We build cell assembly lines for battery makers and sell welding stations from our catalogue. We need our own laser welding robot arm, complete with welding head and weld monitor, since bought-in arms and heads reach us as separate projects.

1. Volume is 300 a year. Each may cost us 24,000 euros to build, without laser source, fibre and cabinet. Tooling may cost 60,000 euros in all.
2. Reach is 856 mm from the vertical axis to the wrist centre. Payload is 7 kg at the tool flange, head included.
3. It welds round the lids of 148 x 52 mm prismatic cells, and side seams with the beam leaned 25 degrees. Cells stand at a pitch of 220 mm, with their lids 450 mm above the robot's mounting face and about 500 mm ahead of its vertical axis. Changing cells takes 0.8 s at most.
4. It returns to a point within 0.05 mm.
5. The laser gives 2 kW at 1070 nm through a QBH plug. At least 75 mm stays free between head and work. The protective glass is changed by hand, without tools.
6. The monitor reports plume light, back reflection and heat as separate signals, on 24 V.
7. Mass with head is 60 kg at most, with a lifting point.
8. Spatter and fume surround it. None of its drives or drive cables may lie exposed. The line carries fibre and hoses.
9. If power fails, it holds its load, and it still knows its position afterwards.
10. If control fails, the large joints must stop at the end of their range without costly damage.
11. It fits our table (four M10 on a 190 mm square, 8 mm pins at 70, 102 and -70, -102), tools to ISO 9409-1-31.5-4-M5, our cabinet (230 V single-phase, 2.3 kW, six drives at most, 24 V for brakes), and water at 4 bar and air at 6 bar in 4 mm tube.

# The design

**What the seams and the reach ask**

Five joints can place a beam and aim it. A sixth lets the head turn about the beam, so that monitor and fibre keep clear of arm and line. I use six.

The worst static case is the arm stretched level with 7 kg on the beam's line, 118 mm ahead of the wrist centre. Link masses are estimates.

- Axis 2: 9.81 x (5.4 x 0.20 + 8.5 x 0.445 + 5.0 x 0.695 + 2.2 x 0.806 + 7 x 0.924) = 163 N m.
- Axis 3: 9.81 x (8.5 x 0.05 + 5.0 x 0.30 + 2.2 x 0.41 + 7 x 0.53) = about 64 N m.
- Axis 1: a cell change turns it 0.44 rad in 0.8 s, so 2.75 rad/s² x 14 kg m² (even with the arm stretched) = 38 N m.

**Choices that shape the arm**

| Question | Taken | Rejected, and why |
|---|---|---|
| Lower arm | One-sided | A fork needs two seats in line and a cheek on each side of a 130 mm elbow. One side suffices: the forearm returns to the middle plane, so elbow, forearm, wrist and tool tilt the shoulder bearing by only 22.7 kg x 9.81 x 0.1 m = 22 N m |
| Axis 2 motor | Frameless, on the reducer's input | The base's 750 W servo with its belt and the same reducer gives 2.4 x 0.97 x 1.25 x 100 x 0.65 = 189 N m, only 26 above the static load |
| Axis 3 motor | Frameless, in the elbow | Across the lower arm there are about 83 mm inside; even the 150 W servo is 104 long |
| Axes 5 and 6 motors | In the forearm, with side belts | The same 104 mm servo doesn't fit a wrist 68 wide |
| Optics | Fixed | A scanner adds mirrors and drives to the cost, and the arm must move for the side seam anyway |
| Links | Sand castings | Dies for six shapes would take the tooling money; milling from solid wastes most of each block |

The lengths are 50 mm from axis 1 to axis 2, 395 to axis 3, then 400 along and 95 across to the wrist: 50 + 395 + √(400² + 95²) = 856 mm.

**Torque, joint by joint**

Every joint has a strain wave unit with its own crossed roller output bearing, for low backlash.

| Axis | Static or moving need, N m | Motor, N m | Ratio with belt | Rated / peak, N m | Degrees/s |
|---|---|---|---|---|---|
| 1 | 38 | 2.4 | 80 x 40/32 | 148 / 250 | 300 |
| 2 | 163 | 4.3 | 100 | 224 / 380 | 250 |
| 3 | 64 | 1.4 | 100 | 91 / 150 | 300 |
| 4 | about 9, wrist bent | 0.48 | 50 x 40/26 | 20 / 32 | 450 |
| 5 | about 9 | 0.48 | 50 x 40/26 | 21 / 32 | 450 |
| 6 | by the tool's offset | 0.48 | 50 x 30/26 | 6 / 17 | 600 |

Axis 1 looks oversized, but its output bearing also takes axis 2's reaction, 380 N m at the peak, so it gets the same size of unit. On axis 6, 6 N m carries 7 kg up to 87 mm off the axis.

At its waist the lower arm is a box of about 120 x 93 mm with 5 mm walls. With 380 N m it sees 380,000 x 60 / 4.19 million = 5.4 MPa. Stiffness matters there, not strength.

**A wrist between two cheeks**

Belts of 118 and 113 teeth put both motors about 127 mm from axis 5, with their belts on opposite sides. One drives the reducer of axis 5. The other turns a shaft through the trunnion and a mitre pair to axis 6. Each servo's encoder end stands past the forearm's side, so each side cover has a hump.

**Stops that spoil a cheap part**

On axis 1 a lug on the turret meets a padded finger of mild steel. At the drive's peak, 250 / 0.108 = 2.3 kN bends its root (19 x 15 mm, 43 mm away) to 110 MPa, below its yield of 235. A full-speed blow bends it for good.

On axes 2 and 3 the stops lie round the reducer's flange, inside the motor housing's rim and out of the spatter: a steel dog meets an arc of nylon. On axis 2 drive and weight bring (380 + 163) / 0.066 = 8.2 kN on the 155 mm² where the two meet, or 53 MPa. Dry nylon yields at about 85 MPa and soaks up a blow by shortening, but in a shop's air it takes up water and yields at about 50, which axis 2 exceeds. Axis 3 brings (150 + 64) / 0.0515 = 4.2 kN on 96 mm², or 43 MPa. Before release the buffers must change from nylon to acetal, which hardly takes up water and yields at about 65 MPa; whether it bears a full-speed blow without splitting has to be tested. Both plastics soften beside a warm drive, so their yield there has to be looked up, and the drive's peak lowered if it falls short.

**A head that keeps its glass clean and watches its own weld**

The fibre's light is collimated at f 100 and focused at f 200. A dichroic passes the laser and turns the weld's light to a side port, so the monitor looks through the same protected optics. An outside sensor would have its own glass to foul. About 1 % of the laser, 20 W, leaves the dichroic the other way; a black cone catches it, and two water blocks cool the body.

A cross jet blows spatter aside. The cover glass sits in a drawer with two captive thumb screws.

**Materials and processes at 300 a year**

| Pieces | Material | Process | What it asks of the shape |
|---|---|---|---|
| Base, turret, lower arm, elbow, forearm, side covers | Aluminium A356 | Sand casting, then milling | 1.5 degrees of draft; mostly 5 to 6 mm walls; openings that carry the cores |
| Deck, bulkhead, wrist, head and monitor blocks | 6061-T6 | Milling | Corners that a cutter can follow |
| Motor housings, collimator | 6061-T6 | Turning | Steps reached from the ends |
| Flush covers | 5052 | Laser cutting | Flat |
| Motor plates, stop finger | S235 | Laser cutting | Flat; slots tension the belts |
| Rotor shafts, trunnion, mitre shaft | C45 | Turning, grinding | Bearing seats at the ends |
| Stop dogs and blocks | C45 | Milling | Arcs of one ring |
| Stop buffers | PA6 | Milling | Pressed in, renewable |
| Cable tubes | Acetal | Turning | Flange held between link and reducer |
| Tool flange | Stainless 303 | Turning | ISO face |

Reducers, motors, brakes, encoders, belts, gears, bearings, lenses and the fibre receiver are bought. Three axes use the same type of 150 W servo, which helps the cost.

**Leads through the middle of the joints**

The leads lie on the axes and twist there. Ten leads and three earth wires make a bundle of about 17 mm in a 30 mm tube through axis 1. Four make about 9 mm in the 15 mm bore of axis 4. Split grommets grip them at the outputs of axes 1 to 4, and clips keep the twist from the plugs. Fibre and hoses find free threads under the forearm and on the head's adapter.

**Putting it together, and getting back in**

1. Reducer, belt and servo of axis 1 go onto the deck, and the deck onto the base. The turret is bolted down through its top hatch.
2. Drives 2 and 3 are built on the bench and pushed into turret and elbow. The lower arm is bolted on through two hand holes.
3. Drive 4 goes into the elbow's nose on its bulkhead. Forearm, wrist and wrist motors follow, then harness and covers.
4. The head is built separately, and located by dowels on its adapter.

Wrist belts are reached under the side covers. The belts of axes 1 and 4 need their drives lifted out, so I leave them to an overhaul.

**Check against the brief**

| Need | Verdict |
|---|---|
| 1 Cost and tooling | Not costed; sand patterns, flat covers and shared servos serve it, but quotes must be added up against 24,000 and 60,000 euros before release |
| 2 Reach | Met: 856 mm |
| 2 Payload | Met for static torque on axes 1 to 5; on axis 6 up to 87 mm off its axis. The head takes about 4.8 kg of the 7 |
| 3 Seams | Axis 6 gives the lean; to be tested on cells |
| 3 Cell change in 0.8 s | To be tested; 38 N m needed of 148 |
| 4 0.05 mm | To be tested |
| 5 2 kW | To be tested |
| 5 Free distance | Met: about 195 from lens to focus, less 108 to the nozzle's end = 87 mm along the beam. Leaned 25 degrees toward the cross jet's side, the jet's corner is 87 x cos 25° - 38 x sin 25° = 63 mm above the lids' level, and leaned the other way the nozzle's edge is about 70; if the 75 counts there too, which I have to ask you, the head needs a longer focus |
| 5 Glass without tools | Met by swapping the whole drawer; lifting out its pressed-in seal by hand is to be tested |
| 6 Three signals | Three channels on 24 V; to be tested on welds |
| 7 Mass, lifting | Met by estimate, about 50 kg of the 60 allowed; M10 eye thread in the elbow |
| 8 Nothing exposed | Met on the arm; the cabinet's cable plugs in behind the base and brings the drives' power there in the open, so it still needs a metal conduit |
| 9 Holding | Met on axes 2 and 3: 5 N m x 100 = 500 N m before losses, against 163; wrist brakes to be tested |
| 9 Position | Battery-backed turn counters; to be tested |
| 10 Stops | Met at the drive's peak on axis 1, 110 MPa of 235; on axis 3 shown only at room temperature, 43 of about 50; not yet on axis 2, whose nylon yields once moist; full-speed blows to be tested |
| 11 Interfaces | Met: table (four 11 mm holes on 190, 8 mm pin holes at 70, 102 and opposite), flange (four M5 on 31.5), six drives at 230 V, 4 mm tube fittings. The draw on the 2.3 kW is to be tested over a welding cycle |

Some weak spots stay open. With this head on, axis 5 is held to ±95 degrees instead of ±120, and to 90 on one side where the monitor's corner faces the elbow. The wrist axes have no hard stops, so if control fails the head can strike the forearm and the leads can be overtwisted; they need stops, or end switches on the cabinet's stop relay. After a full-speed blow the stop piece is renewed, the reducer checked and the axis zeroed again.

design.py (build123d, millimetres) builds the pieces and their assembly, and ends with product, the parts list, where each made piece names the folder of its shop programs. Its other words: bodies: what moves as one, the first standing still; joins: how the copies of a body hold; joints: a tree, each at 0 in the pose drawn; couples: gears, screws, belts and cables; cables: drawn only; order: each copy with the way it comes from, and how far; show: about six seconds of the product at work; stands: false if it is held, hung or bolted down; mounted: what a wall, door or bench holds; yearly: how many are made in a year; spec: the ratings, loads, sizes and flows of such a product; drives: what moves each axis; tools: tool points with their payload. Part 1 of 5:

FILE: design.py
"""Six-axis laser welding robot, 7 kg, 856 mm reach, with its welding head and weld monitor.

Every link has its own frame: x forward, y along the pitch axes, z up. Drive parts stand on their own z axis.
"""

import math
from bisect import bisect
from collections import namedtuple
from functools import cache
from itertools import accumulate

from build123d import *


# ---- Axes
SHOULDER_AHEAD, SHOULDER_HIGH = 50, 350  # axis 2 from axis 1 and from the floor
ARM_LONG = 395  # axis 2 to axis 3
ELBOW_OFFSET = 95  # axis 3 to axis 4
FOREARM_LONG = 400  # axis 3 to the wrist centre, along axis 4
FLANGE_AHEAD = 80  # wrist centre to the tool face
POSE = {1: 0, 2: -6, 3: 27, 4: 0, 5: -21, 6: 0}  # from the upright arm and the level forearm; forward and down are positive
RANGE = {1: (-170, 170), 2: (-75, 110), 3: (-120, 50), 4: (-160, 160), 5: (-120, 120), 6: (-360, 360)}

# ---- Shop standards
DRAFT = 1.5  # degrees, on all castings
WALL = 6  # cast wall
LEAD = 0.5  # lead-in chamfer
BOND = 0.03  # play of a bonded seat
SLIP = 0.04  # play of a pilot, on the diameter
NECK_SLIP = 0.12  # play of a motor housing in its casting
PRESS, SOFT_PRESS = 0.02, 0.09  # interference of a press fit in metal, and of acetal
PITCH = {3: 0.5, 4: 0.7, 5: 0.8, 6: 1, 8: 1.25, 10: 1.5}
CLEAR = {3: 3.4, 4: 4.5, 5: 5.5, 6: 6.6}
HEAD = {3: 5.5, 4: 7, 5: 8.5, 6: 10}  # ISO 4762
KEY = {3: 2.5, 4: 3, 5: 4, 6: 5}
COUNTERBORE = {3: 6.5, 4: 8, 5: 10, 6: 11}
COUNTERSINK = 2.24  # ISO 10642 head over thread
COVER, COVER_GAP, COVER_LEDGE, COVER_RIM = 3, 0.4, 10, 12  # flush covers: sheet, play all round, ledge, depth of the cast rim
DOWEL, DOWEL_LONG = 4, 10
DOWEL_ANGLE, WRIST_DOWELS = 15, {5: (180, 20), 6: (0, 16)}  # between two screws of an output; angle and radius on axes 5 and 6
O_CORD, O_GLAND = 1.5, (1.2, 2.1)  # cord; radial room and depth of its gland
Key = namedtuple("Key", "wide long edge seat way")  # DIN 6885 A, square; its chamfer, and its depth in the shaft and in the hub
KEYS = {8: Key(3, 10, 0.2, 1.8, 1.4), 19: Key(6, 20, 0.3, 3.5, 2.8), 60: Key(3, 20, 0.2, 1.8, 1.4)}  # by the shaft's diameter; servo makers fit 3 x 3 to a shaft of 8
MARK, MARK_DEEP = 5, 2  # zero marks: a half-round notch on each side of every joint's seam
JACK = 4  # a thread in each flush cover, for a screw that lifts it off its sealant

# ---- Strain wave units with crossed roller output bearings. z = 0 is the flange's underside, the output looks up
Reducer = namedtuple("Reducer", "od flange pcd count screw body depth high out_d out_pcd out_count out_screw low bore shaft in_d in_pcd in_screw")
HOLLOW_32 = Reducer(147, 11, 132, 12, 5, 115, 32.5, 25, 97, 72, 12, 5, -39.5, 36, 44, 54, 45, 4)
HOLLOW_25 = Reducer(115, 9, 102, 12, 4, 90, 27.5, 21, 76, 57, 12, 4, -33.5, 29, 35, 42, 35.5, 3)
HOLLOW_17 = Reducer(84, 7, 74, 12, 3, 64, 28.5, 20, 54, 40, 12, 3, -35.5, 19, 24, 32, 25.5, 3)
FLAT_20 = Reducer(90, 4, 83, 8, 3, 74, 1, 24, 56, 40, 8, 3, -14, 0, 8, 8, 0, 0)
FLAT_14 = Reducer(69, 6, 62, 8, 3, 54, 22, 10, 52, 46.5, 8, 3, -45, 0, 8, 8, 0, 0)
FLAT_20_NOSE, FLAT_20_FLAT = (66, 16), (42, 8)  # its body steps down round the output, from this height; a flat on its flange, with round corners
PILOT, INPUT_PILOT = 2.5, 4  # how deep an output and an input end sit in what they carry
OUT_THREAD, IN_THREAD = 1.5, 4.5  # depth of the threads: in an output by their diameter, and in an input end
HUB_WALL, HUB_SPOT = 10, 2  # a link's wall on an output, and the depth of the seat of its screws
Hub = namedtuple("Hub", "hole seat length")  # cable hole, seat of the screws, their length
HUB = {HOLLOW_32: Hub(50, 84, 16), HOLLOW_25: Hub(40, 67, 14), HOLLOW_17: Hub(28, 48, 14)}
TUBE_WALL, TUBE_GAP, TUBE_COLLAR = {HOLLOW_32: 2.5, HOLLOW_25: 2.5, HOLLOW_17: 1.5}, 0.5, 3
TUBE_FLANGE = (2.5, 2)  # width and thickness; it is shut in between link and output
TUBE_END = {HOLLOW_32: -123, HOLLOW_25: -114, HOLLOW_17: -52}

# ---- Stops of axes 1 to 3, met just past the range. They bear a drive's peak and the arm's weight unharmed
# A blow at full speed is taken by a piece that yields and is then renewed. With their rotors and the stretched arm's fall, the axes bring 205, 305 and 150 J
BASE_STOP_AT, BASE_STOP_BAR, BASE_STOP_THICK, BASE_STOP_OVER = -162, (22, 112, 5), 15, 1  # the finger's crossbar, behind axis 1
BASE_STOP_PIN, BASE_STOP_PINS, BASE_STOP_SCREWS = (10, 30), 92, 30  # two pins take the blow; how far apart they and the two screws stand
FINGER, FINGER_TIP, FINGER_BLEND, FINGER_EDGE, STOP_PAD = 19, 98, 6, 2, (16, 4, 13)
TURRET_LUG, TURRET_LUG_END, TURRET_LUG_LOW = 16, 116, 223
# Axes 2 and 3: a steel dog on the lower arm runs round the reducer's flange and meets an arc of nylon, which a steel block backs
Stop = namedtuple("Stop", "at dog block pin apart")  # degrees: the dog's place on the lower arm, its length, the block's; the dog's two pins
STOP = {2: Stop(32.5, 25, 56, 10, 14), 3: Stop(50, 26, 60, 8, 12)}
STOP_TURN, STOP_SPIGOT = 195, 3.5  # the block lies over two screws of the flange; spigots in their counterbores take the shear
STOP_PIN_LONG, STOP_GAP, STOP_OVER = 40, 0.5, 2
BUFFER_KNOB = (6, 4.5, 1.6)  # it is pressed into a keyhole of the block: diameter, how far in, radius of its neck
BULGE, BULGE_RIM, BULGE_DEEP, BULGE_CORNER = (7, 31), (4.5, 3), 6, 5.2  # room in the lower arm for a crushed arc to swell: degrees from the dog; inside and outside

# ---- Harness: loose ETFE cores in braided sleeves, which lie in a ring round the earth wires and bear the joints' twist
POWER_LEAD = {1: 4.7, 2: 4.7, 3: 3.6, 4: 3.6, 5: 3.6, 6: 3.6}  # four cores of 0.75 mm2, or of 0.34 mm2
SIGNAL_LEAD, SMALL_LEAD = 4, 2.5  # seven screened cores of 0.14 mm2; earth wires of 1.5 mm2 and short leads
CLAMP_LONG, CLAMP_SQUEEZE, CLAMP_HOLE = 12, 0.5, {1: 16, 2: 13, 3: 13, 4: 9}  # split rubber bushes that grip the harness at each output
PClip = namedtuple("PClip", "d screw end run arc grams post")  # rubber-lined clips that hold it ahead of the plugs: bundle; its axis to the screw, the legs' end and the liner's
BASE_CLIP, ELBOW_CLIP = PClip(16, 14.5, 20.5, 7, 294, (6.8, 1.7), 20), PClip(13, 14, 20, 6.2, 290, (6.1, 1.4), 25)
P_CLIP_BAND, P_CLIP_LINER, P_CLIP_WIDE, P_CLIP_BEND, P_CLIP_GAP, P_CLIP_HOLE = (12, 0.8), 1.5, 14.4, 1.5, 0.2, 5.3
BASE_CLIP_AT, ELBOW_CLIP_AT, ARM_EARTH_AT = (27.5, 62), (87, 39.5), 225  # side and height; angle and radius on the brake; angle on the hub
SERVICE_LOOP = (-110, -55)  # the leads of axis 1 turn back beside their motor, so that the connector plate comes out for a new battery while they stay plugged

# ---- Direct drives of axes 2 and 3, in the reducer's frame
Drive = namedtuple("Drive", "reducer behind stator stack winding gap_d rotor_bore slots poles neck collar collar_edge")
SHOULDER_DRIVE = Drive(HOLLOW_32, 2, 115, 25, 6.5, 87, 72, 24, 28, 122, 164, (10, 4.5))
ELBOW_DRIVE = Drive(HOLLOW_25, 12.5, 85, 13, 5.5, 63, 51, 18, 20, 95, 138, (5, 6))
COLLAR_FLOOR, COLLAR_GAP = 12, 1
STATOR_RIM, WINDING_GAP, AIR_GAP, MAGNET_OVER = 1.4, 2.5, 0.6, 2
ROTOR_SHAFT, ROTOR_SHAFT_BORE, ROTOR_WEB, ROTOR_SHOULDER = 60, 54, 6, 1
ROTOR_BEARING = (60, 78, 10)  # 6812 2RZ C3: its seals don't rub, and its larger play allows for the pressed seat
WAVE_SPRING, WAVE_ROOM, WAVE_PRESS = (70, 77.6, 0.8, 4), 3, 0.2  # bore, outside, strip, waves; the bearing's outer ring floats on it
LEAD_HOLE, LEAD_NOTCH, LEAD_ANGLE = 6.8, 10, 40  # the stator's lead leaves so many degrees from the joint board
BRAKE_D, BRAKE_LONG, BRAKE_PCD, BRAKE_HUB, BRAKE_HUB_OUT = 94, 18, 87, 68, 7
ENCODER_D, ENCODER_LONG, ENCODER_HUB, READER = 72, 8, 5, (9, 26, 16)
JOINT_BOARD, JOINT_BOARD_AT, BOARD_POST_ANGLE, BOARD_POST, BOARD = (34, 64), 38, 35, 20, 1.6
BOARD_TURN = {2: 145, 3: 115}  # where the joint board stands round each axis

# ---- Keyed latching plugs, one on each lead. Those of the wrist fit a circle of 11, and pass the 15 bore of axis 4 beside the leads that lie in it
Plug = namedtuple("Plug", "high wide deep out pitch poles volts amps cores")  # deep in its socket and out of it; the cores that its crimps take, in mm2
LARGE_PLUG, SMALL_PLUG = Plug(9.6, 9.6, 10, 10, 4.2, 4, 600, 13, (0.2, 0.82)), Plug(7, 7, 6, 8, 3, 4, 600, 5, (0.2, 0.5))
ENCODER_PLUG = Plug(5, 9, 5, 8, 2, 8, 250, 2, (0.08, 0.32))
SOCKET_WALL, PLUG_PLAY, PLUG_KEY = 1, 0.1, 1.5
LATCH_WIDE, LATCH_ARM, LATCH_GAP, LATCH_BARB, LATCH_AT, LATCH_END, LATCH_ROOT = 4, 0.8, 0.3, 0.6, 2.5, 4, 2
STATOR_SOCKET, STATOR_SOCKET_AT, TIE_AT = 24, (7, -7), 5  # a stator's lead ends in an in-line socket, tied to the joint board: its length, its mouth, the tie
TIE, TIE_HEAD = (2.5, 1), 4

# ---- Servo motors with brake and absolute encoder. z = 0 is the flange, the shaft looks up
Servo = namedtuple("Servo", "frame pilot pcd screw shaft shaft_long key_at stator brake encoder cap plug")
SERVO_750 = Servo(80, 70, 90, 6, 19, 35, 17, 76, 32, 24, 66, LARGE_PLUG)
SERVO_150 = Servo(40, 30, 46, 4, 8, 22, 9, 54, 26, 24, 36, SMALL_PLUG)
SOCKET_OUT = 3  # the power and the signal socket lie back to back on the encoder's cap, and stand so far out of the frame

# ---- Toothed belts. The reducer's pulley is at the origin, the motor's at +x
Tooth = namedtuple("Tooth", "pitch wide land back flange face hub hub_long set_screw")
HTD_5M, HTD_3M = Tooth(5, 15, 0.57, 1.17, 1.5, 17, 33, 8, 4), Tooth(3, 9, 0.38, 0.8, 1.2, 10.3, 18, 6, 3)
Belt = namedtuple("Belt", "tooth teeth driven driver")
BELT = {1: Belt(HTD_5M, 68, 40, 32), 4: Belt(HTD_3M, 58, 40, 26), 5: Belt(HTD_3M, 118, 40, 26), 6: Belt(HTD_3M, 113, 30, 26)}
SET_SCREW = {3: 4, 4: 6}  # length by thread
SLOT_TRAVEL = 4  # of a motor plate, to tension its belt

# ---- Base
BASE_R, BASE_REAR, BASE_REAR_HALF, BASE_CORNER, BASE_HIGH = 95, -175, 72, 22, 204
BASE_FLANGE, BASE_FLANGE_HIGH = 15, 16
FOOT, FOOT_HIGH, FOOT_CORNER, FOOT_HOLES, FOOT_HOLE, FOOT_SPOT, FOOT_LIP, FOOT_BLEND = 226, 14, 18, 190, 11, 20, 12, 4
FOOT_PIN, FOOT_PINS = 8, (70, 102)  # two H7 holes, opposite each other, for the pins of the line's table
DECK = 16
DECK_SCREWS = [(-166, 30), (-120, 64), (-30, 82), (61.5, 61.5)]  # mirrored across the base
DECK_DOWELS = [(87, 0), (-167, 0)]
PANEL, PANEL_THICK, PANEL_AT, PANEL_X, PANEL_WINDOW, PANEL_SCREWS = (104, 128), 6, 92, -188, (80, 104), (86, 110)
CONNECTOR, CONNECTOR_FLANGE, CONNECTOR_WINDOW, CONNECTOR_SCREWS, CONNECTOR_AT = (93, 43, 28), 7, (60, 35), (83, 32), -22  # size 10 heavy-duty bulkhead housing
BATTERY_BOARD, BATTERY_BOARD_AT, BATTERY_SCREWS, BATTERY_POST = (74, 36), 28, (66, 28), 10
MOTOR_1_PLATE, MOTOR_1_PLATE_THICK, MOTOR_1_POSTS, MOTOR_1_POST = (92, 110), 6, (44, 96), 50

# ---- Turret
TURRET_R, TURRET_LEFT, TURRET_RIGHT, TURRET_EDGE = 84, -62, 80, 11
TURRET_REAR, TURRET_FLOOR, TURRET_CHIN, TURRET_SLOPE = -66, 240, (262, 84), 12
SKIRT_HIGH, SKIRT_BORE, SKIRT_EDGE = 30, 176, 8
SHOULDER_FACE = -65  # where the motor housing seats
HATCH = (104, 100)  # over the screws of axis 1
TURRET_PAD, TURRET_PAD_BLEND, TURRET_PAD_SLOPE = 137, 22, 40  # the flat front: its face, its blend into the round top, and the slope of its sides
TURRET_PAD_SIDE, TURRET_PAD_FACE = [(84, 265), (125, 265), (TURRET_PAD, 285), (TURRET_PAD, 398), (84, 422)], [(-48, 260), (88, 260), (31, 410), (-48, 410)]
TURRET_PLUGS = [(26, 380), (68, 314)]  # screws in the front face

# ---- Lower arm: rows of (height, half depth, outer side, inner side, fullness outside, fullness inside)
ARM_ROWS = [(0, 84, -232, -101, 2.7, 3.4), (50, 75, -232, -112, 2.7, 3.3), (100, 65, -235, -125, 2.7, 3.2), (200, 60, -237, -130, 2.7, 3.2),
            (290, 60, -232, -128, 2.7, 3.2), (345, 64, -227, -116, 2.6, 3.3), (ARM_LONG, 67, -222, -101, 2.5, 3.4)]
ARM_PARTING, ARM_WALL = -142, 5
ARM_FACE = -99.5  # toward the reducers
ARM_NECK = {2: 76, 3: 63}
ARM_OUTSIDE = [(-100, -220), (60, -220), (160, -224), (260, -222), (345, -214)]  # its flat, bowed outer face
ARM_TOP_SLOPE = 6
HAND_HOLE = {2: 84, 3: 66}
HAND_LEDGE = 9

# ---- Elbow housing
ELBOW_HALF, ELBOW_TOP, ELBOW_BARREL, ELBOW_EDGE, ELBOW_NOSE = 65, 56, 72, 11, 175
ELBOW_BLEND, ELBOW_CHIN = 27, 42  # the underside's blend into the nose, and its slope
ELBOW_FACE, ELBOW_BOSS = -69, 68  # where the motor housing seats
ELBOW_LUG, ELBOW_LUG_EDGE = (81, -116, -62, -92), 4  # guard on the barrel: front, bottom, top, side
EYE, EYE_ANGLE, EYE_SIDE, EYE_SPOT, EYE_DEEP = 10, 50, -25, 26, 20  # thread for a DIN 580 eye bolt: over the centre of mass with axis 2 at 0 and axis 3 at 50
BULKHEAD, BULKHEAD_THICK, BULKHEAD_CORNER, BULKHEAD_WINDOW = (116, 96), 12, 12, 70
BULKHEAD_SCREWS = [(42, 24), (41, 44)]  # mirrored both ways
MOTOR_4_PLATE, MOTOR_4_POSTS, MOTOR_4_POST = (40, 66), [(11, 27), (11, -27), (-4, 28)], 40
PLATE = 3

# ---- Forearm
FOREARM_REAR, FOREARM_HALF, FOREARM_HIGH, FOREARM_EDGE, CHEEK_R = 176, 65, 55, 9, 52
FOREARM_SIDE, FOREARM_STEP = 47, 205  # the covers' seat, and where they begin
FORK_HALF, FORK_ROOT, FORK_CORNER = 36, 324, 12
FORK_SCOOP = (36, 14)  # the root slopes back from this height, by so much in 24
FORK_HOLE = 50  # for the driver
LEAD_WINDOW, LEAD_WINDOW_X = (14, 22), 218  # under each side cover, for a servo's plug and leads
DRESS_THREADS = (275, 40, 76, 9)  # four free M5 underneath, for the bracket of the line's fibre and hoses: middle, pattern, depth
WRIST_MOTOR_Z, WRIST_MOTOR_FACE, WRIST_BELT = 21, 38, 54.2
MOTOR_BAY, MOTOR_WINDOW, MOTOR_BAY_X, BAY_WALL = (84, 85), 48, 274, 8
WRIST_PLATE, WRIST_PLATE_SLOTS = (76, 40), 60
SIDE_COVER_WALL, SIDE_COVER_GAP, SIDE_COVER_SEAT, SIDE_COVER_BOSS = 3.5, 1, 10, 11
SIDE_COVER_SCREWS = [(226, 48), (226, -48), (360, 47), (360, -47), (447, 0)]
PULLEY_RELIEF, PULLEY_GAP = (46, 34), 1.6  # in the covers, over the driven and the motor pulley
HUMP, HUMP_AT, HUMP_HIGH, HUMP_CORNER, HUMP_DRAFT, HUMP_FOOT = (70, 54), (274, -18), 10, 12, 14, 3.5
SEAT_5, SEAT_6, RECESS_PLAY = 42, 43, 0.5  # the floors of the recesses in the right and the left cheek

# ---- Wrist
WRIST_HALF, WRIST_R, WRIST_NOSE, WRIST_CHAMFER = 34, 47, 57, 6
GEAR_ROOM, GEAR_FLOOR, GEAR_WAY = 47, 16, 28
MITRE_MODULE, MITRE_TEETH, MITRE_FACE, MITRE_BACK, MITRE_HUB, MITRE_SCREW_AT = 1, 25, 5, 24, 20, 19
MITRE_SPACER, SHAFT_SEAL = 10, (10, 16, 4)  # a spacer behind each gear, chosen in steps of 0.05, sets its mounting distance
GREASE_AT, GREASE_THREAD, GREASE_WAY = 10, 8, 31  # the gear room is filled from below
WRIST_CAP, WRIST_CAP_LID, WRIST_CAP_BULGE, WRIST_CAP_EDGE, WRIST_CAP_NOSE, WRIST_CAP_GAP = 12, 2.5, 2, 1.5, 5, 0.5
WRIST_CAP_SCREWS = (40, 76)
TRUNNION_FLANGE, TRUNNION_PCD, TRUNNION_SEAT, TRUNNION_THICK, TRUNNION_NOSE = 64, 57.5, 26, 5, 47
FORK_BEARING, MITRE_BEARING, MITRE_BEARINGS_AT = (50, 65, 7), (8, 16, 5), (29.5, 39.5)  # 6810 C3 and 688, both 2RS
CIRCLIP = (16.8, 1, 1.1)  # DIN 472 for a 16 bore: groove, thickness, groove width
RETAINER, RETAINER_PCD = (84, 61, 2), 76
FLANGE_D, FLANGE_BOSS, FLANGE_RECESS, FLANGE_PCD, FLANGE_PIN, FLANGE_STEP = 55.5, 40, 20, 31.5, 5, 6  # ISO 9409-1-31.5-4-M5

# ---- Welding head: z is the beam, the origin lies on axis 6
ADAPTER, ADAPTER_SIZE, ADAPTER_SCREWS, ADAPTER_DOWELS = 8, (48, 128), (34, 116), 90
ADAPTER_SPARES = (28, 46)  # two free threads for the bracket of the line's hoses: apart, height
HEAD_DEEP, HEAD_WIDE, HEAD_TOP, HEAD_LOW, HEAD_CHAMFER = 60, 62, 65, -80, 2
BEAM, LENS, LENS_THICK, LENS_THREAD, LENS_RING, FOCUS_LENS_AT, COLLIMATOR_AT = 26, 30, 6, 32, 3, -42, 84
COLLIMATOR_FOCUS = 94.8  # from the flat side of the f 100 lens to the fibre's tip
MIRROR_POCKET, MIRROR_POCKET_END, MIRROR_WEDGE, MIRROR, MIRROR_CORNER = (36, 42, 6.5), 19, (31, 19, 15), (28, 40, 2), 3
MIRROR_NEST, MIRROR_PLAY = 0.8, 0.2  # the dichroic lies loose in a nest, so that its holder can warm up
CLIP_SHEET, CLIP_BEND, CLIP_FINGER, CLIP_SCREW_AT, CLIP_TOP, CLIP_FREE = 0.3, 1.2, (5, 6.5), 19, (6, 22.5), 6  # its clips, bent 6 degrees further than they sit
PORT = 20  # to the weld monitor
# The dichroic throws 1 % of the laser, 20 W, away from the port. A black cone takes it, and passes the heat through the holder to the cooled body
TRAP, TRAP_CONE, TRAP_FLOOR, TRAP_PRESS = (22, 19), (20, 60), -33, 0.05  # it sends back 2 %, a twentieth of the weld's own signal
HOLDER, HOLDER_PLATE, HOLDER_SCREWS = 4, (50, -40, 34), (34, -26, 26)
WATER_BLOCK, WATER_AT, WATER_CHAMFER, WATER_PORTS, WATER_WAY = (44, 24, 12), (50, -58), 7, 24, 4
FITTING = (8, 14, 5, 4)  # push-in fitting: body, height, thread, its length
DRAWER_HOUSING, DRAWER_HIGH, DRAWER_FRONT = 22, 17, 6
DRAWER_WIDE, DRAWER_TRAY, DRAWER_END, DRAWER_CORNER, DRAWER_PLAY = 41, 10, -23, 1.6, 0.1
DRAWER_LEAD, LENS_MOUTH = 1.5, (0.7, 30)  # lead-in of tray and slot; width and slope of the chamfer round the lens's thread, which the seal passes
WINDOW, WINDOW_PLAY = (38, 2), 0.1  # cover glass
WINDOW_SEAL, SEAL_LIP, SEAL_PRESS = (34, 3), 0.6, 0.3  # bore and fitted height of a spring-energised seal, which holds the glass down and closes the lens's room
THUMB_SCREWS, THUMB = 48, (12, 6, 6, 8)  # apart; head, its height, collar, its height
THUMB_SUNK, THUMB_WAIST, THUMB_THREAD = 3, 2.3, 4.5  # captive: the waist runs free in a thread of the drawer
FOOT_BLOCK, STACK_SCREWS = 17, [(-23, 25), (8, 25)]
STACK_DOWELS, NOZZLE_DOWELS = (-8, 25), (0, 17)  # mirrored
NOZZLE, NOZZLE_HIGH, NOZZLE_BORE, NOZZLE_SCREWS, JET_WAY = 44, 37, 22, (34, 18), (20, 8)
JET_BLOCK, JET_CHAMFER, JET_SCREWS, JET_SUNK, JET_PORTS = (38, 16, 14), 2, 26, 3.5, 12
JET_ROOM, JET_HOLES, JET_HOLE, JET_PITCH = 7, 5, 1.2, 4  # a row of holes blows a curtain of air across the beam
BARREL = [(30, 0), (30, 18), (22, 26), (22, 50), (26.5, 50), (26.5, 64)]  # outside, from the body up
BARREL_SPIGOT = (38, 2)
BARREL_PCD, BARREL_TURN, BARREL_SEAT, SLEEVE_THREAD, THREAD_LONG = 55, 15, 6, 36, 9
SLEEVE_D, SLEEVE_LONG = 42, 34
SOCKET_D, SOCKET_HIGH, CAP_D, CAP_HIGH, CAP_FLUTES, CAP_FLUTE = 45, 19, 53, 32, 8, (10, 1.5)  # QBH receiver: its body, and its lock ring
FIBRE_BORE, FIBRE_CONE, FIBRE_PINS = 15.5, (11, 4), (22, 3.2)  # QBH: bore; small end and length of the seat; span and width of the slots for the bayonet pins
SOCKET_NECK, CAP_LIP, CAP_ROOF, CAP_PLAY, CAP_TURN = (34, 38), 5, 6, 0.1, 90
INTERLOCK = (3, 10, 28, 0.3)  # the bridge across the plug's two contact rings: width, length, height, how far it stands into the bore

# ---- Weld monitor
LINK_END, LINK_FLANGE, LINK_WEB, LINK_TUBE, LINK_HALF = 65, 4, 10, 26, 27
LINK_CORNER = 6.5
LINK_DOWELS = 44  # apart
LINK_LEFT, LINK_RIGHT, LINK_LEFT_SCREWS, LINK_RIGHT_SCREWS = (-52, 33), (-25, 23), (28, -47, 28.5), (42, -20, 18)
MONITOR_AXIS, CORNER_END, CORNER_LOW, CORNER_TOP, CORNER_NECK = 87, 118, -39, 23, (52, 44, 11)
CORNER_COVER_SCREWS = (24, 72, 111)
FOLD_PLATE, FOLD_SCREWS, MONITOR_SCREWS = (52, -38, 22), (44, -30, 16), (45, 78, 102)
CASE = [(57, 34), (156, 34), (171, 49), (171, 175), (91, 175), (57, 141)]
CASE_HALF, CASE_WALL, CASE_FRONT, CASE_CORNER, CASE_SHEET = 26, 8, 8, 3, 2
CASE_SCREWS = [(61, 60), (61, 130), (125, 171), (167, 150), (167, 60), (125, 38)]
FRONT_PANEL_FROM, STRIP, STRIP_AT, STRIP_SCREWS, STRIP_RIBS = 101, (11, 130), (133, 104), 118, (26, 4)
LAMPS, LAMP, BEZEL = [(159, 151), (159, 138)], 5, (9, 26)
PLUGS = [(10, 151), (-6, 107)]  # signal and supply
PLUG_THREAD, SIGNAL_PLUG, SUPPLY_PLUG = 12, (14, 42), (18, 15)
OPTICS, OPTICS_BORE, CHANNELS, FILTER = (-12, 72, 116, 42, 144), 12, (62, 96, 130), 12.7  # rear, left, right, bottom, top
SPLITTER, SPLITTER_SLOT, OPTICS_SCREWS = (18, 20, 1.5), (28, 8), [(106, 79), (106, 113)]
SENSOR_BOARD, SENSOR_BOARD_AT, SENSOR_SCREWS, SENSOR_POST = (38, 104), (-2, 96), (16, 48.5, 139.5), 12
FILTER_DEEP, FILTER_THICK, ATTENUATOR = 8, 2, 1  # the middle seat is deeper by its attenuator
FIELD_LENS, FIELD_SPACER = (7.7, 1.8), (11, 3)  # f 15: radius of the dome, and edge; bore and length of the ring that the dome rests in
# The lenses' flat sides lie 11, just inside their back focus of 11.6, where the spot is least: 0.5 on a diode of 1

# ---- Frames
UP = (Align.CENTER, Align.CENTER, Align.MIN)
DOWN = (Align.CENTER, Align.CENTER, Align.MAX)
HERE, FLIP = Location(), Rot(180, 0, 0)
LEFT, RIGHT = Rot(90, 0, 0), Rot(-90, 0, 0)  # z looks along -y, +y
AHEAD, BEHIND = Plane.YZ.location, Plane.YZ.location * Rot(0, 180, 0)  # z looks along +x, -x; y is up

BASE = Rot(0, 0, -90)
TURRET = BASE * Rot(0, 0, POSE[1])
ARM = TURRET * Pos(SHOULDER_AHEAD, 0, SHOULDER_HIGH) * Rot(0, POSE[2], 0)
ELBOW = ARM * Pos(0, 0, ARM_LONG) * Rot(0, POSE[3], 0) * Pos(0, 0, ELBOW_OFFSET)
FOREARM = ELBOW * Rot(POSE[4], 0, 0)
WRIST = FOREARM * Pos(FOREARM_LONG, 0, 0) * Rot(0, POSE[5], 0)
TOOL = WRIST * Rot(POSE[6], 0, 0) * Pos(FLANGE_AHEAD + ADAPTER + HEAD_DEEP / 2, 0, 0)

# Each reducer in the link that holds its housing (SEAT), and in the link on its output (OUT)
SEAT, OUT = {}, {}
SEAT[1] = OUT[1] = Pos(0, 0, BASE_HIGH + DECK)
OUT[2] = Pos(0, SHOULDER_FACE - COLLAR_FLOOR, 0) * LEFT
SEAT[2] = Pos(SHOULDER_AHEAD, 0, SHOULDER_HIGH) * OUT[2]
OUT[3] = Pos(0, ELBOW_FACE - COLLAR_FLOOR, ARM_LONG) * LEFT
SEAT[3] = Pos(0, ELBOW_FACE - COLLAR_FLOOR, -ELBOW_OFFSET) * LEFT
SEAT[4] = OUT[4] = Pos(FOREARM_REAR + PILOT - HOLLOW_17.high, 0, 0) * AHEAD
OUT[5] = Pos(0, SEAT_5 + FLAT_20.flange, 0) * LEFT
SEAT[5] = Pos(FOREARM_LONG, 0, 0) * OUT[5]
SEAT[6] = OUT[6] = Pos(WRIST_NOSE, 0, 0) * AHEAD
REDUCER = {1: HOLLOW_32, 2: HOLLOW_32, 3: HOLLOW_25, 4: HOLLOW_17, 5: FLAT_20, 6: FLAT_14}
DRIVE = {2: SHOULDER_DRIVE, 3: ELBOW_DRIVE}
LINKS = [BASE, TURRET, ARM, ELBOW, FOREARM, WRIST, WRIST * Rot(POSE[6], 0, 0)]
HOLDS = {1: 0, 2: 1, 3: 3, 4: 3, 5: 4, 6: 5}  # the link that holds each reducer's housing
CARRIES = {1: 1, 2: 2, 3: 2, 4: 4, 5: 5, 6: 6}  # the link on its output
HOUSING = {k: LINKS[HOLDS[k]] * SEAT[k] for k in REDUCER}
OUTPUT = {k: LINKS[CARRIES[k]] * OUT[k] for k in REDUCER}


def pitch_radius(tooth, teeth):
    return tooth.pitch * teeth / (2 * math.pi)


def pulley_long(tooth):
    return tooth.face + 2 * tooth.flange


def belt_run(belt):
    """Centre distance, the slant of the runs, and the two pitch radii."""
    big, small = pitch_radius(belt.tooth, belt.driven), pitch_radius(belt.tooth, belt.driver)
    slant = 0
    for _ in range(8):
        apart = (belt.teeth * belt.tooth.pitch - big * (math.pi + 2 * slant) - small * (math.pi - 2 * slant)) / (2 * math.cos(slant))
        slant = math.asin((big - small) / apart)
    return apart, slant, big, small


def pulley_places(belt):
    """The driven and the driving pulley, each turned so that a groove takes a tooth of the belt."""
    apart, slant, big, small = belt_run(belt)
    top, half = math.pi / 2 - slant, belt.tooth.pitch / 2
    return Rot(0, 0, math.degrees(top + half / big)), Pos(apart, 0, 0) * Rot(0, 0, math.degrees(top + (apart * math.cos(slant) - half) / small))


APART = {k: belt_run(belt)[0] for k, belt in BELT.items()}
WRIST_SLANT = {k: math.degrees(math.asin(WRIST_MOTOR_Z / APART[k])) for k in (5, 6)}
WRIST_MOTOR_X = {k: FOREARM_LONG - math.sqrt(APART[k] ** 2 - WRIST_MOTOR_Z ** 2) for k in (5, 6)}
WRIST_SIDE = {5: HERE, 6: FLIP}  # drive 6 is drive 5 turned over about axis 4

# Each belt's middle plane and each servo's flange, in the link that carries them
BELT_AT = {k: SEAT[k] * Pos(0, 0, REDUCER[k].low + INPUT_PILOT - pulley_long(BELT[k].tooth) / 2) * Rot(0, 0, 180) for k in (1, 4)}
BELT_AT |= {k: WRIST_SIDE[k] * Pos(FOREARM_LONG, WRIST_BELT, 0) * RIGHT * Rot(0, 0, 180 - WRIST_SLANT[k]) for k in (5, 6)}
MOTOR_AT = {1: SEAT[1] * Pos(-APART[1], 0, -DECK - MOTOR_1_POST - MOTOR_1_PLATE_THICK) * Rot(0, 0, 180),
            4: SEAT[4] * Pos(-APART[4], 0, -BULKHEAD_THICK - MOTOR_4_POST - PLATE) * Rot(0, 0, 180)}
MOTOR_AT |= {k: WRIST_SIDE[k] * Pos(WRIST_MOTOR_X[k], WRIST_MOTOR_FACE, -WRIST_MOTOR_Z) * RIGHT * Rot(0, 0, 180) for k in (5, 6)}
SOCKET_TURN = {1: HERE, 4: Rot(0, 0, 180), 5: HERE, 6: HERE}  # which way each servo's socket looks
CARRIER = {1: BASE, 4: ELBOW, 5: FOREARM, 6: FOREARM}
SERVO = {1: SERVO_750, 4: SERVO_150, 5: SERVO_150, 6: SERVO_150}
MOTOR = {k: CARRIER[k] * MOTOR_AT[k] * SOCKET_TURN[k] for k in BELT}
DRIVEN = {k: CARRIER[k] * BELT_AT[k] * pulley_places(BELT[k])[0] for k in BELT}
DRIVER = {k: CARRIER[k] * BELT_AT[k] * pulley_places(BELT[k])[1] for k in BELT}


def along(place, other):
    """place, slid along its own z to the level of other."""
    return place * Pos(0, 0, (place.inverse() * other).position.Z)


ROTOR = {k: along(DRIVER[k], MOTOR[k]) for k in BELT}
INPUT = {1: along(DRIVEN[1], HOUSING[1]), 2: HOUSING[2], 3: HOUSING[3], 4: along(DRIVEN[4], HOUSING[4]),
         5: along(DRIVEN[5] * FLIP, HOUSING[5]), 6: HOUSING[6] * Rot(0, 0, 180)}
TRUNNION = WRIST * LEFT
MITRE_SHAFT = along(DRIVEN[6], WRIST)
MITRE = [WRIST * AHEAD * Rot(0, 0, 180), MITRE_SHAFT]  # on the input of reducer 6, and on the mitre shaft
MITRE_PHASE = math.degrees(math.atan2(*tuple((TRUNNION.inverse() * MITRE_SHAFT * Pos(1, 0, 0)).position)[1::-1]))
MITRE[0] = MITRE[0] * Rot(0, 0, (180 / MITRE_TEETH - MITRE_PHASE) % (360 / MITRE_TEETH))  # a tooth stands in a gap
INPUT[6] = along(MITRE[0], HOUSING[6])

Levels = namedtuple("Levels", "stack stack_end bearing end brake_end ring shaft_end")


def levels(drive):
    """Heights along a direct drive, from the reducer backward."""
    stack = drive.reducer.low - drive.behind
    bearing = stack - drive.stack - drive.winding - WINDING_GAP
    end = bearing - ROTOR_BEARING[2] - WAVE_ROOM
    ring = end - BRAKE_LONG - BRAKE_HUB_OUT - 0.5
    return Levels(stack, stack - drive.stack, bearing, end, end - BRAKE_LONG, ring, ring - ENCODER_LONG)


LEVELS = {k: levels(drive) for k, drive in DRIVE.items()}
BRAKE = {k: HOUSING[k] * Rot(0, 0, BOARD_TURN[k]) * Pos(0, 0, LEVELS[k].end) * FLIP for k in DRIVE}  # z looks away from the reducer
BRAKE_HUB_AT = {k: HOUSING[k] * Pos(0, 0, LEVELS[k].end) * FLIP for k in DRIVE}  # x looks at the key
JOINT_BOARD_PLACE = Pos(JOINT_BOARD_AT, 0, BRAKE_LONG + BOARD_POST)
STATOR_SOCKET_PLACE = JOINT_BOARD_PLACE * Plane((*STATOR_SOCKET_AT, BOARD + SOCKET_WALL + LARGE_PLUG.high / 2), x_dir=(0, 0, 1), z_dir=(0, -1, 0)).location
PANEL_PLACE = Pos(PANEL_X, 0, PANEL_AT) * BEHIND
BATTERY_PLACE = Pos(0, BATTERY_BOARD_AT, -BATTERY_POST) * Rot(0, 180, 0)
HATCH_PLACE = Pos(SHOULDER_AHEAD + 4, 0, SHOULDER_HIGH + TURRET_R - 1.5) * Rot(0, -TURRET_SLOPE, 0) * Pos(-HATCH[0] / 2 - 3, 0, 0)
ARM_TOP_SIDE = ARM_OUTSIDE[-1][1] + (ARM_LONG - ARM_OUTSIDE[-1][0]) * math.tan(math.radians(ARM_TOP_SLOPE))
HAND_PLACE = {2: Pos(0, ARM_OUTSIDE[0][1], 0) * LEFT, 3: Pos(0, ARM_TOP_SIDE, ARM_LONG) * Rot(-ARM_TOP_SLOPE, 0, 0) * LEFT}
LIP = {k: REDUCER[k].high - PILOT - COLLAR_GAP for k in DRIVE}  # a motor housing's collar ends here
FLANGE_FACE = FLANGE_AHEAD - WRIST_NOSE
LUG_MEETS = [Pos(0, 0, BASE_STOP_THICK / 2) * turn * Rot(0, 0, RANGE[1][1] + BASE_STOP_OVER) for turn in (HERE, FLIP)]  # over the deck, at each end of axis 1
STOP_PADS = [place * Pos(TURRET_LUG_END - STOP_PAD[0] / 2, (TURRET_LUG + STOP_PAD[1]) / 2, -STOP_PAD[2] / 2) for place in LUG_MEETS]
STOP_PLACE = Rot(0, 0, STOP_TURN)
BUFFER_PLACES = {k: [STOP_PLACE * Pos(0, 0, (REDUCER[k].flange + LIP[k]) / 2) * turn for turn in (HERE, FLIP)] for k in STOP}
DOG_PLACE = {k: Rot(0, 0, stop.at) * Pos(0, 0, REDUCER[k].flange + STOP_GAP) for k, stop in STOP.items()}
DOG_PINS = {k: [Pos(REDUCER[k].pcd / 2, side * stop.apart / 2, 0) for side in (-1, 1)] for k, stop in STOP.items()}
MARKS = {  # on the piece that holds each reducer, and on the piece on its output; they are in line at the axis's zero
    1: (Pos(0, BASE_R, 0), OUT[1] * Pos(0, BASE_R, COLLAR_GAP) * FLIP),
    **{k: (Pos(drive.collar_edge[1] - drive.collar / 2 - 1, 0, LIP[k]), OUT[k] * Pos(0.5 - ARM_NECK[k], 0, LIP[k] + COLLAR_GAP) * FLIP) for k, drive in DRIVE.items()},
    4: (Pos(ELBOW_NOSE, 0, -ELBOW_TOP) * AHEAD, Pos(FOREARM_REAR, 0, -FOREARM_HIGH) * BEHIND),
    5: (Pos(FOREARM_LONG, FORK_HALF + 1, -CHEEK_R) * FLIP, Pos(0, WRIST_HALF - WRIST_CHAMFER + 0.5, -WRIST_R) * FLIP),
    6: (Pos(0, -FLANGE_D / 2 - WRIST_CAP_GAP, WRIST_CAP), Pos(0, -FLANGE_D / 2, FLANGE_FACE - FLANGE_STEP)),
}
HEAD_LEFT = Pos(0, -HEAD_WIDE / 2, 0) * LEFT
WATER_PLACES = [HEAD_LEFT * Pos(0, WATER_AT[0], 0), HEAD_LEFT * Pos(0, WATER_AT[1], 0) * Rot(0, 0, 180)]
FOLD_PLACE = Pos(0, MONITOR_AXIS, 0) * FLIP
STACK_LOW = HEAD_LOW - DRAWER_HOUSING - FOOT_BLOCK
NOZZLE_LOW = STACK_LOW - NOZZLE_HIGH
JET_AT = NOZZLE_LOW + JET_BLOCK[2] / 2
SLEEVE_AT = HEAD_TOP + BARREL[-1][1]
SOCKET_AT = SLEEVE_AT + SLEEVE_LONG
CASE_LOW, CASE_TOP = CASE[0][1], CASE[3][1]
SPLITTER_PLACES = [Pos(0, MONITOR_AXIS, z) * Rot(45, 0, 0) for z in CHANNELS]
SENSOR_BOARD_PLACE = Pos(SENSOR_BOARD_AT[0], OPTICS[2] + SENSOR_POST + BOARD, SENSOR_BOARD_AT[1]) * LEFT


# ---- Screw sets: each place is the seat of a head, with z toward the driver; grip is the length before the thread takes hold
Screws = namedtuple("Screws", "size length grip places kind", defaults=["ISO4762"])


def polar(angle, r, z=0):
    return r * math.cos(math.radians(angle)), r * math.sin(math.radians(angle)), z


def ring(pcd, count, z, start=0, turn=HERE):
    return [Rot(0, 0, start + 360 * k / count) * Pos(pcd / 2, 0, z) * turn for k in range(count)]


def corners(wide, high, z=0, turn=HERE):
    return [Pos(x * wide / 2, y * high / 2, z) * turn for x in (-1, 1) for y in (-1, 1)]


def pairs(wide, *heights, z=0):
    return [Pos(x * wide / 2, y, z) for x in (-1, 1) for y in heights]


def moved(place, screws):
    return screws._replace(places=[place * spot for spot in screws.places])


def flange_seat(r):
    """The large units have their screws sunk, so that the stop's dog passes close over the flange."""
    return r.flange - r.screw * (r in (HOLLOW_32, HOLLOW_25))


def flange_screws(axis):
    r = REDUCER[axis]
    length, under = {1: (16, 0), 2: (30, COLLAR_FLOOR), 3: (25, COLLAR_FLOOR), 4: (12, 0), 5: (10, 0), 6: (12, 0)}[axis]
    places = ring(r.pcd, r.count, 0, 22.5, FLIP) if axis == 5 else ring(r.pcd, r.count, flange_seat(r), 22.5 * (axis == 6))
    return Screws(r.screw, length, flange_seat(r) + under, places)


def flange_outline(r, play=0):
    """The flat on the unit of axis 5 lets the side cover's nose screw pass."""
    with BuildSketch() as sketch:
        Circle(r.od / 2 + play)
        if r == FLAT_20:
            with Locations((FLAT_20_FLAT[0] + play, 0)):
                Rectangle(r.od, r.od, align=(Align.MIN, Align.CENTER), mode=Mode.SUBTRACT)
            fillet(sketch.vertices(), FLAT_20_FLAT[1] + play)
    return sketch.face()


def stop_screws(axis):
    """They take the place of the flange's screws under the block."""
    r = REDUCER[axis]
    z = LIP[axis] - r.screw - 0.5
    return Screws(r.screw, {2: 40, 3: 35}[axis], z + COLLAR_FLOOR, ring(r.pcd, r.count, z, -180 / r.count)[:2])


def output_screws(axis):
    r = REDUCER[axis]
    grip, length = {5: (OUT[5].position.Y - r.high - GEAR_FLOOR, 10), 6: (4, 8)}.get(axis) or (HUB_WALL, HUB[r].length)
    return Screws(r.out_screw, length, grip, ring(r.out_pcd, r.out_count, r.high + grip, 22.5 * (axis > 4)))


def input_screws(r, grip, length):
    return Screws(r.in_screw, length, grip, ring(r.in_pcd, 6, r.low - grip, 0, FLIP))


def motor_screws(servo, plate, length):
    return Screws(servo.screw, length, plate, ring(servo.pcd, 4, plate, 45))


def cover_screws(outline, count, edge=COVER_LEDGE / 2):
    """Countersunk screws evenly round a flush cover, whose face is z = 0."""
    line = outline.outer_wire().offset_2d(-edge)
    return Screws(3, 8, COVER, [Pos(round(p.X, 1), round(p.Y, 1), 0) for p in (line.position_at((k + 0.5) / count) for k in range(count))], "ISO10642")


# ---- Features
def rod(d, low, high, at=HERE, mode=Mode.ADD):
    with Locations(*[place * Pos(0, 0, low) for place in (at if isinstance(at, list) else [at])]):
        Cylinder(d / 2, high - low, align=UP, mode=mode)


def bore(d, low, high, at=HERE):
    rod(d, low, high, at, Mode.SUBTRACT)


def seat(d, depth, at=HERE):
    """A bore below z = 0, with its lead-in."""
    bore(d, -depth, 0, at)
    with Locations(at):
        Cone(d / 2, d / 2 + LEAD, LEAD, align=DOWN, mode=Mode.SUBTRACT)


def block(x, y, z, mode=Mode.ADD):
    with Locations((min(x), min(y), min(z))):
        Box(abs(x[1] - x[0]), abs(y[1] - y[0]), abs(z[1] - z[0]), align=Align.MIN, mode=mode)


def prism(outline, low, high, at=HERE, mode=Mode.ADD, taper=0):
    """An outline of the xy plane, drawn from z = low to z = high of the place."""
    for face in outline.faces():
        face = face if face.normal_at().Z * (high - low) > 0 else -face
        extrude(at * Pos(0, 0, low) * face, amount=abs(high - low), taper=taper, mode=mode)


def rounded(wide, high, corner, x=0, y=0):
    with BuildSketch() as sketch:
        with Locations((x, y)):
            RectangleRounded(wide, high, corner)
    return sketch.face()


def disc(d, x=0, y=0):
    with BuildSketch() as sketch:
        with Locations((x, y)):
            Circle(d / 2)
    return sketch.face()


def polygon(points, corner=0):
    with BuildSketch() as sketch:
        Polygon(*points, align=None)
        if corner:
            fillet(sketch.vertices(), corner)
    return sketch.face()


def arc_band(inner, outer, start, end, corner=0):
    """A piece of a ring, between two radii and two angles."""
    with BuildSketch() as sketch:
        with BuildLine():
            rims = [CenterArc((0, 0), r, start, end - start) for r in (inner, outer)]
            for side in (0, 1):
                Line(rims[0] @ side, rims[1] @ side)
        make_face()
        if corner:
            fillet(sketch.vertices(), corner)
    return sketch.face()


def inset(outline, by):
    return Face(outline.outer_wire().offset_2d(-by))


def turned(points, edge=0.4):
    """A body of revolution from its (radius, z) corners; outside corners are broken."""
    area = sum(a[0] * b[1] - b[0] * a[1] for a, b in zip(points, points[1:] + points[:1]))
    section = []
    for a, b, c in zip(points[-1:] + points[:-1], points, points[1:] + points[:1]):
        back, on = Vector(a) - Vector(b), Vector(c) - Vector(b)
        outside = on.cross(back).Z * area > 0 and abs(back.normalized().dot(on.normalized())) < 0.1
        broken = edge and outside and b[0] > 0 and min(back.length, on.length) > 2.2 * edge
        section += [tuple(Vector(b) + way.normalized() * edge)[:2] for way in (back, on)] if broken else [b]
    with BuildSketch(Plane.XZ) as sketch:
        Polygon(*section, align=None)
    revolve(sketch.sketch, Axis.Z)


def through(screws, sink=0):
    """Clearance holes, with counterbores or countersinks."""
    bore(CLEAR[screws.size], -screws.grip, 0, screws.places)
    if sink:
        bore(COUNTERBORE[screws.size], 0, sink, screws.places)
    if screws.kind == "ISO10642":
        mouth = COUNTERSINK * screws.size / 2 + 0.04
        with Locations(*screws.places):
            Cone(0, mouth, mouth, align=DOWN, mode=Mode.SUBTRACT)


def tapped(screws, depth=None):
    """Tapped holes, drilled four pitches past the screws' tips."""
    bore(screws.size, -screws.grip - depth if depth else -screws.length - 4 * PITCH[screws.size], -screws.grip, screws.places)


def dowel_holes(places, pressed):
    """Each place is the middle of a dowel, with z toward the piece in which it slides."""
    if pressed:
        bore(DOWEL - PRESS, -DOWEL_LONG / 2 - 2, 0, places)
    else:
        bore(DOWEL + PRESS, 0, DOWEL_LONG / 2 + 2, places)


def bevel(x, z, along_x, along_z, size, half):
    """Chamfers an edge that runs along y through (x, z); the piece lies on the sides that along_x and along_z give."""
    prism(polygon([(x, z), (x + along_x * size, z), (x, z + along_z * size)]), -half, half, LEFT, Mode.SUBTRACT)


def zero_mark(place):
    bore(MARK, -MARK_DEEP, 1, place)


def radial(z, r=0):
    return Pos(r, 0, z) * AHEAD


def key_place(shaft, z):
    """The floor of a key's seat, on the +x side of a shaft; its own x runs along the shaft."""
    return radial(z, shaft / 2 - KEYS[shaft].seat) * Rot(0, 0, 90)


def key_top(shaft):
    return shaft / 2 - KEYS[shaft].seat + KEYS[shaft].wide


def key_body(shaft, at=HERE, mode=Mode.ADD):
    with BuildSketch() as sketch:
        SlotOverall(KEYS[shaft].long, KEYS[shaft].wide)
    prism(sketch.sketch, 0, KEYS[shaft].wide, at, mode)


def key_seat(shaft, z):
    key_body(shaft, key_place(shaft, z), Mode.SUBTRACT)


def key_way(shaft, low, high):
    key = KEYS[shaft]
    block((0, shaft / 2 + key.way), (-key.wide / 2, key.wide / 2), (low, high), Mode.SUBTRACT)


def hex_socket(across, depth, top):
    with BuildSketch() as sketch:
        RegularPolygon(across / 2, 6, major_radius=False)
    prism(sketch.sketch, top - depth, top, mode=Mode.SUBTRACT)


def dowel_place(axis):
    r = REDUCER[axis]
    angle, radius = WRIST_DOWELS.get(axis, (DOWEL_ANGLE, r.out_pcd / 2))
    return Rot(0, 0, angle) * Pos(radius, 0, r.high - DOWEL_LONG / 2)


def bulge_rooms(axis):
    """On each side of the dog, in the frame of the reducer's output."""
    r, stop = REDUCER[axis], STOP[axis]
    ends = [sorted(stop.at + side * (stop.dog / 2 + angle) for angle in BULGE) for side in (-1, 1)]
    return [arc_band(r.out_d / 2 + BULGE_RIM[0], r.od / 2 - BULGE_RIM[1], *angles, BULGE_CORNER) for angles in ends]


def stop_pins(axis):
    """Their ends in the lower arm, with z toward the dog."""
    return [DOG_PLACE[axis] * pin * Pos(0, 0, STOP_PIN_LONG) * FLIP for pin in DOG_PINS[axis]]

def output_hub(axis):
    """A link's seat on a hollow reducer: pilot, seat of the cable tube, screws with their spot face, dowel, and what a stop needs."""
    r, at = REDUCER[axis], OUT[axis]
    seat(r.out_d + SLIP, PILOT, at * Pos(0, 0, r.high - PILOT) * FLIP)
    bore(HUB[r].hole, r.high, r.high + HUB_WALL, at)
    bore(HUB[r].hole + 2 * TUBE_FLANGE[0] + 0.2, r.high, r.high + TUBE_FLANGE[1], at)
    bore(HUB[r].seat, r.high + HUB_WALL, r.high + HUB_WALL + HUB_SPOT + 3, at)
    through(moved(at, output_screws(axis)))
    bore(DOWEL + PRESS, DOWEL_LONG / 2, DOWEL_LONG + 2, at * dowel_place(axis))
    zero_mark(MARKS[axis][1])
    if axis in STOP:
        bore(STOP[axis].pin - PRESS, -1, STOP_PIN_LONG, [at * pin for pin in stop_pins(axis)])
        for room in bulge_rooms(axis):
            prism(room, r.high - PILOT, r.high - PILOT + BULGE_DEEP, at, Mode.SUBTRACT)


def stop_boss(axis):
    """Left standing in a link's hollow, round the dog's pins."""
    stop, wide = STOP[axis], STOP[axis].pin + 2 * WALL + 2
    boss = rounded(wide, wide + stop.apart, wide / 2 - 1, REDUCER[axis].pcd / 2)
    prism(boss, 0, STOP_PIN_LONG + WALL + 1, OUT[axis] * DOG_PLACE[axis], Mode.SUBTRACT)


def drive_seat(axis, depth):
    """The bore for a motor housing, with a notch that lets the stator's lead pass, and the threads of the flange, which go through the turret's wall."""
    drive, at = DRIVE[axis], SEAT[axis] * Pos(0, 0, -COLLAR_FLOOR)
    seat(drive.neck + NECK_SLIP, depth, at)
    bore(LEAD_NOTCH, -depth, 0, at * notch_place(axis))
    tapped(moved(SEAT[axis], flange_screws(axis)._replace(length={2: 32, 3: 28}[axis])))


def notch_place(axis):
    return Rot(0, 0, BOARD_TURN[axis] - LEAD_ANGLE) * Pos(DRIVE[axis].neck / 2, 0, 0)


def cover_seat(outline, screws, at):
    """The recess of a flush cover, with its threads."""
    prism(inset(outline, -COVER_GAP), -COVER, 3, at, Mode.SUBTRACT)
    tapped(moved(at, screws))


def drafted(outline, left, right):
    """A side outline drawn both ways from the parting plane y = 0."""
    prism(outline, 0, -left, LEFT, taper=DRAFT)
    prism(outline, 0, -right, LEFT, taper=DRAFT)


def side_edges(part, keep=lambda edge: True):
    faces = part.faces().filter_by(Plane.XZ).sort_by(Axis.Y)
    return [edge for face in (faces[0], faces[-1]) for edge in face.edges() if keep(edge)]


def section(z, half, outer, inner, full_out, full_in):
    """The lower arm across its length: two superellipses that lean in from the parting."""
    edges = []
    for high, power in ((inner - ARM_PARTING, full_in), (outer - ARM_PARTING, full_out)):
        lean = min(math.tan(math.radians(2 * DRAFT)) * abs(high), 0.6 * half)
        turns = [k * math.pi / 400 for k in range(401)]
        rise = [abs(math.sin(t)) ** (2 / power) if 0 < k < 400 else 0 for k, t in enumerate(turns)]
        fine = [Vector((half - lean * r) * math.copysign(abs(math.cos(t)) ** (2 / power), math.cos(t)), ARM_PARTING + high * r, z) for t, r in zip(turns, rise)]
        run = [0, *accumulate((b - a).length for a, b in zip(fine, fine[1:]))]
        spots = [(bisect(run, s := run[-1] * k / 12) - 1, s) for k in range(1, 12)]
        points = [fine[0], *(fine[i] + (fine[i + 1] - fine[i]) * ((s - run[i]) / (run[i + 1] - run[i])) for i, s in spots), fine[-1]]
        ways = [Vector(-lean, way * high, 0).normalized() * (run[-1] / 12) for way in (1, -1)]
        edges.append(Edge.make_spline(points, ways, parameters=list(range(13)), scale=False))
    return Wire(edges)


def even(rows, count=36):
    """Rows at even steps, on curves that pass through the given ones and never overshoot them."""
    steps = [math.hypot(b[0] - a[0], max(abs(v - u) for u, v in zip(a[1:4], b[1:4]))) for a, b in zip(rows, rows[1:])]
    rates = [[(v - u) / h for u, v in zip(a, b)] for a, b, h in zip(rows, rows[1:], steps)]
    slopes = [rates[0], *([2 * p * q / (p + q) if p * q > 0 else 0 for p, q in zip(a, b)] for a, b in zip(rates, rates[1:])), rates[-1]]
    out = []
    for i in range(count):
        s, k = i * sum(steps) / (count - 1), 0
        while k < len(steps) - 1 and s > steps[k]:
            s, k = s - steps[k], k + 1
        t, h = s / steps[k], steps[k]
        out.append([(1 + 2 * t) * (1 - t) ** 2 * a + t * (1 - t) ** 2 * h * p + t * t * (3 - 2 * t) * b + t * t * (t - 1) * h * q
                    for a, b, p, q in zip(rows[k], rows[k + 1], slopes[k], slopes[k + 1])])
    return out


def dome(row, way):
    """Rows that close a head of the lower arm as if its section were turned about the joint's axis."""
    z, half, outer, inner, full_out, full_in = row
    rows = []
    for width in (0.12, 0.25, 0.4, 0.55, 0.7, 0.85, 0.95):
        out = math.sqrt(1 - width * width)
        sides = [ARM_PARTING + (y - ARM_PARTING) * (1 - out ** n) ** (1 / n) for y, n in ((outer, full_out), (inner, full_in))]
        rows.append((z + way * half * out, half * width, *sides, *(2.2 + (n - 2.2) * width for n in (full_out, full_in))))
    return rows[::-way]


# ---- Base
@cache
def base_outline():
    with BuildSketch() as sketch:
        Circle(BASE_R)
        with Locations((BASE_REAR / 2, 0)):
            RectangleRounded(-BASE_REAR, 2 * BASE_REAR_HALF, BASE_CORNER)
        fillet(sketch.vertices().filter_by_position(Axis.X, -BASE_R, 0), 3 * BASE_CORNER)
    return sketch.face()


BASE_FLARE = BASE_HIGH * math.tan(math.radians(DRAFT))
BOTTOM_COVER = inset(base_outline(), WALL - BASE_FLARE - COVER_LEDGE)
BOTTOM_SCREWS = cover_screws(BOTTOM_COVER, 10)
DECK_BOLTS = Screws(6, 20, DECK - 7, [Pos(x, side * y, BASE_HIGH + DECK - 7) for x, y in DECK_SCREWS for side in (-1, 1)])
BASE_STOP_BOLTS = Screws(6, 25, BASE_STOP_THICK, [Pos(BASE_STOP_AT, side * BASE_STOP_SCREWS / 2, BASE_STOP_THICK) for side in (-1, 1)])
BASE_STOP_PLACES = [Pos(BASE_STOP_AT, side * BASE_STOP_PINS / 2, 0) for side in (-1, 1)]
DECK_PINS = [Pos(x, y, BASE_HIGH - DOWEL_LONG / 2) for x, y in DECK_DOWELS]
PANEL_BOLTS = Screws(4, 12, PANEL_THICK, corners(*PANEL_SCREWS, PANEL_THICK))
CONNECTOR_BOLTS = Screws(4, 12, CONNECTOR_FLANGE, [Pos(0, CONNECTOR_AT, 0) * spot for spot in corners(*CONNECTOR_SCREWS, PANEL_THICK + CONNECTOR_FLANGE)])
BATTERY_POSTS = [Pos(0, BATTERY_BOARD_AT, 0) * spot for spot in corners(*BATTERY_SCREWS, 0, FLIP)]
EARTH_SCREW = Screws(4, 6, 1, [Pos(-28, 6, -1) * FLIP])  # inside the connector plate, on the earth wire's lug and its toothed washer
BASE_CLIP_POST = Pos(-BASE_CLIP_AT[0], BASE_CLIP_AT[1] - BASE_CLIP.screw - PANEL_AT, 0) * FLIP * Rot(0, 0, 90)
EARTH_LUG = 3.5  # its length, by the screw's diameter
MOTOR_1_SLOTS = corners(*MOTOR_1_POSTS, 0, FLIP)
MOTOR_4_SLOTS = [Pos(x, y, 0) * FLIP for x, y in MOTOR_4_POSTS]


@cache
def foot_outline():
    with BuildSketch() as sketch:
        RectangleRounded(FOOT, FOOT, FOOT_CORNER)
        add(inset(base_outline(), -FOOT_LIP))
    return sketch.face()


def connector_pad():
    high, deep = PANEL_AT + PANEL[1] / 2 + 2, BASE_REAR + 4 - PANEL_X
    with BuildPart() as pad:
        for z in (0, high):
            with BuildSketch(Plane.XY.offset(z)), Locations((PANEL_X + deep / 2, 0)):
                Rectangle(deep, PANEL[0] + 4 + 2 * (high - z) * math.tan(math.radians(DRAFT)))
        loft(ruled=True)
    return pad.part


@cache
def base_body():
    with BuildPart() as body:
        prism(inset(base_outline(), -BASE_FLARE), 0, BASE_HIGH, taper=DRAFT)
        prism(foot_outline(), 0, FOOT_HIGH, taper=DRAFT)
        fillet(body.faces().filter_by(Plane.XY).sort_by(Axis.Z)[1].inner_wires()[0].edges(), FOOT_BLEND)
        add(connector_pad())
    return body.part


@cache
def base_room():
    with BuildPart() as room:
        prism(inset(base_outline(), WALL - BASE_FLARE), 0, BASE_HIGH - BASE_FLANGE_HIGH, taper=DRAFT)
        fillet(room.faces().sort_by(Axis.Z)[-1].edges(), WALL)
        prism(inset(base_outline(), BASE_FLANGE), BASE_HIGH - BASE_FLANGE_HIGH, BASE_HIGH)
        prism(rounded(*PANEL_WINDOW, 10), -25, 0, PANEL_PLACE)
    return room.part


def make_base():
    with BuildPart() as base:
        add(base_body())
        add(base_room(), mode=Mode.SUBTRACT)
        cover_seat(BOTTOM_COVER, BOTTOM_SCREWS, Pos(0, 0, 0.5) * FLIP)
        bore(FOOT_HOLE, 0, FOOT_HIGH, corners(FOOT_HOLES, FOOT_HOLES))
        bore(FOOT_SPOT, FOOT_HIGH - 1.5, FOOT_HIGH, corners(FOOT_HOLES, FOOT_HOLES))
        bore(FOOT_PIN + PRESS, 0, FOOT_HIGH, [Rot(0, 0, turn) * Pos(FOOT_PINS) for turn in (0, 180)])
        tapped(DECK_BOLTS, BASE_FLANGE_HIGH - 1.5)
        bore(DOWEL - PRESS, -2, DOWEL_LONG, DECK_PINS)
        tapped(moved(PANEL_PLACE, PANEL_BOLTS))
    return base.part


def reducer_seat(axis, thick):
    """In a plate whose top is z = 0: the reducer's bore, the gland of its O-ring and the threads of its flange."""
    r = REDUCER[axis]
    bore(r.body + SLIP, -thick, 0)
    seat(r.body + 2 * O_GLAND[0], O_GLAND[1])
    tapped(flange_screws(axis), thick)
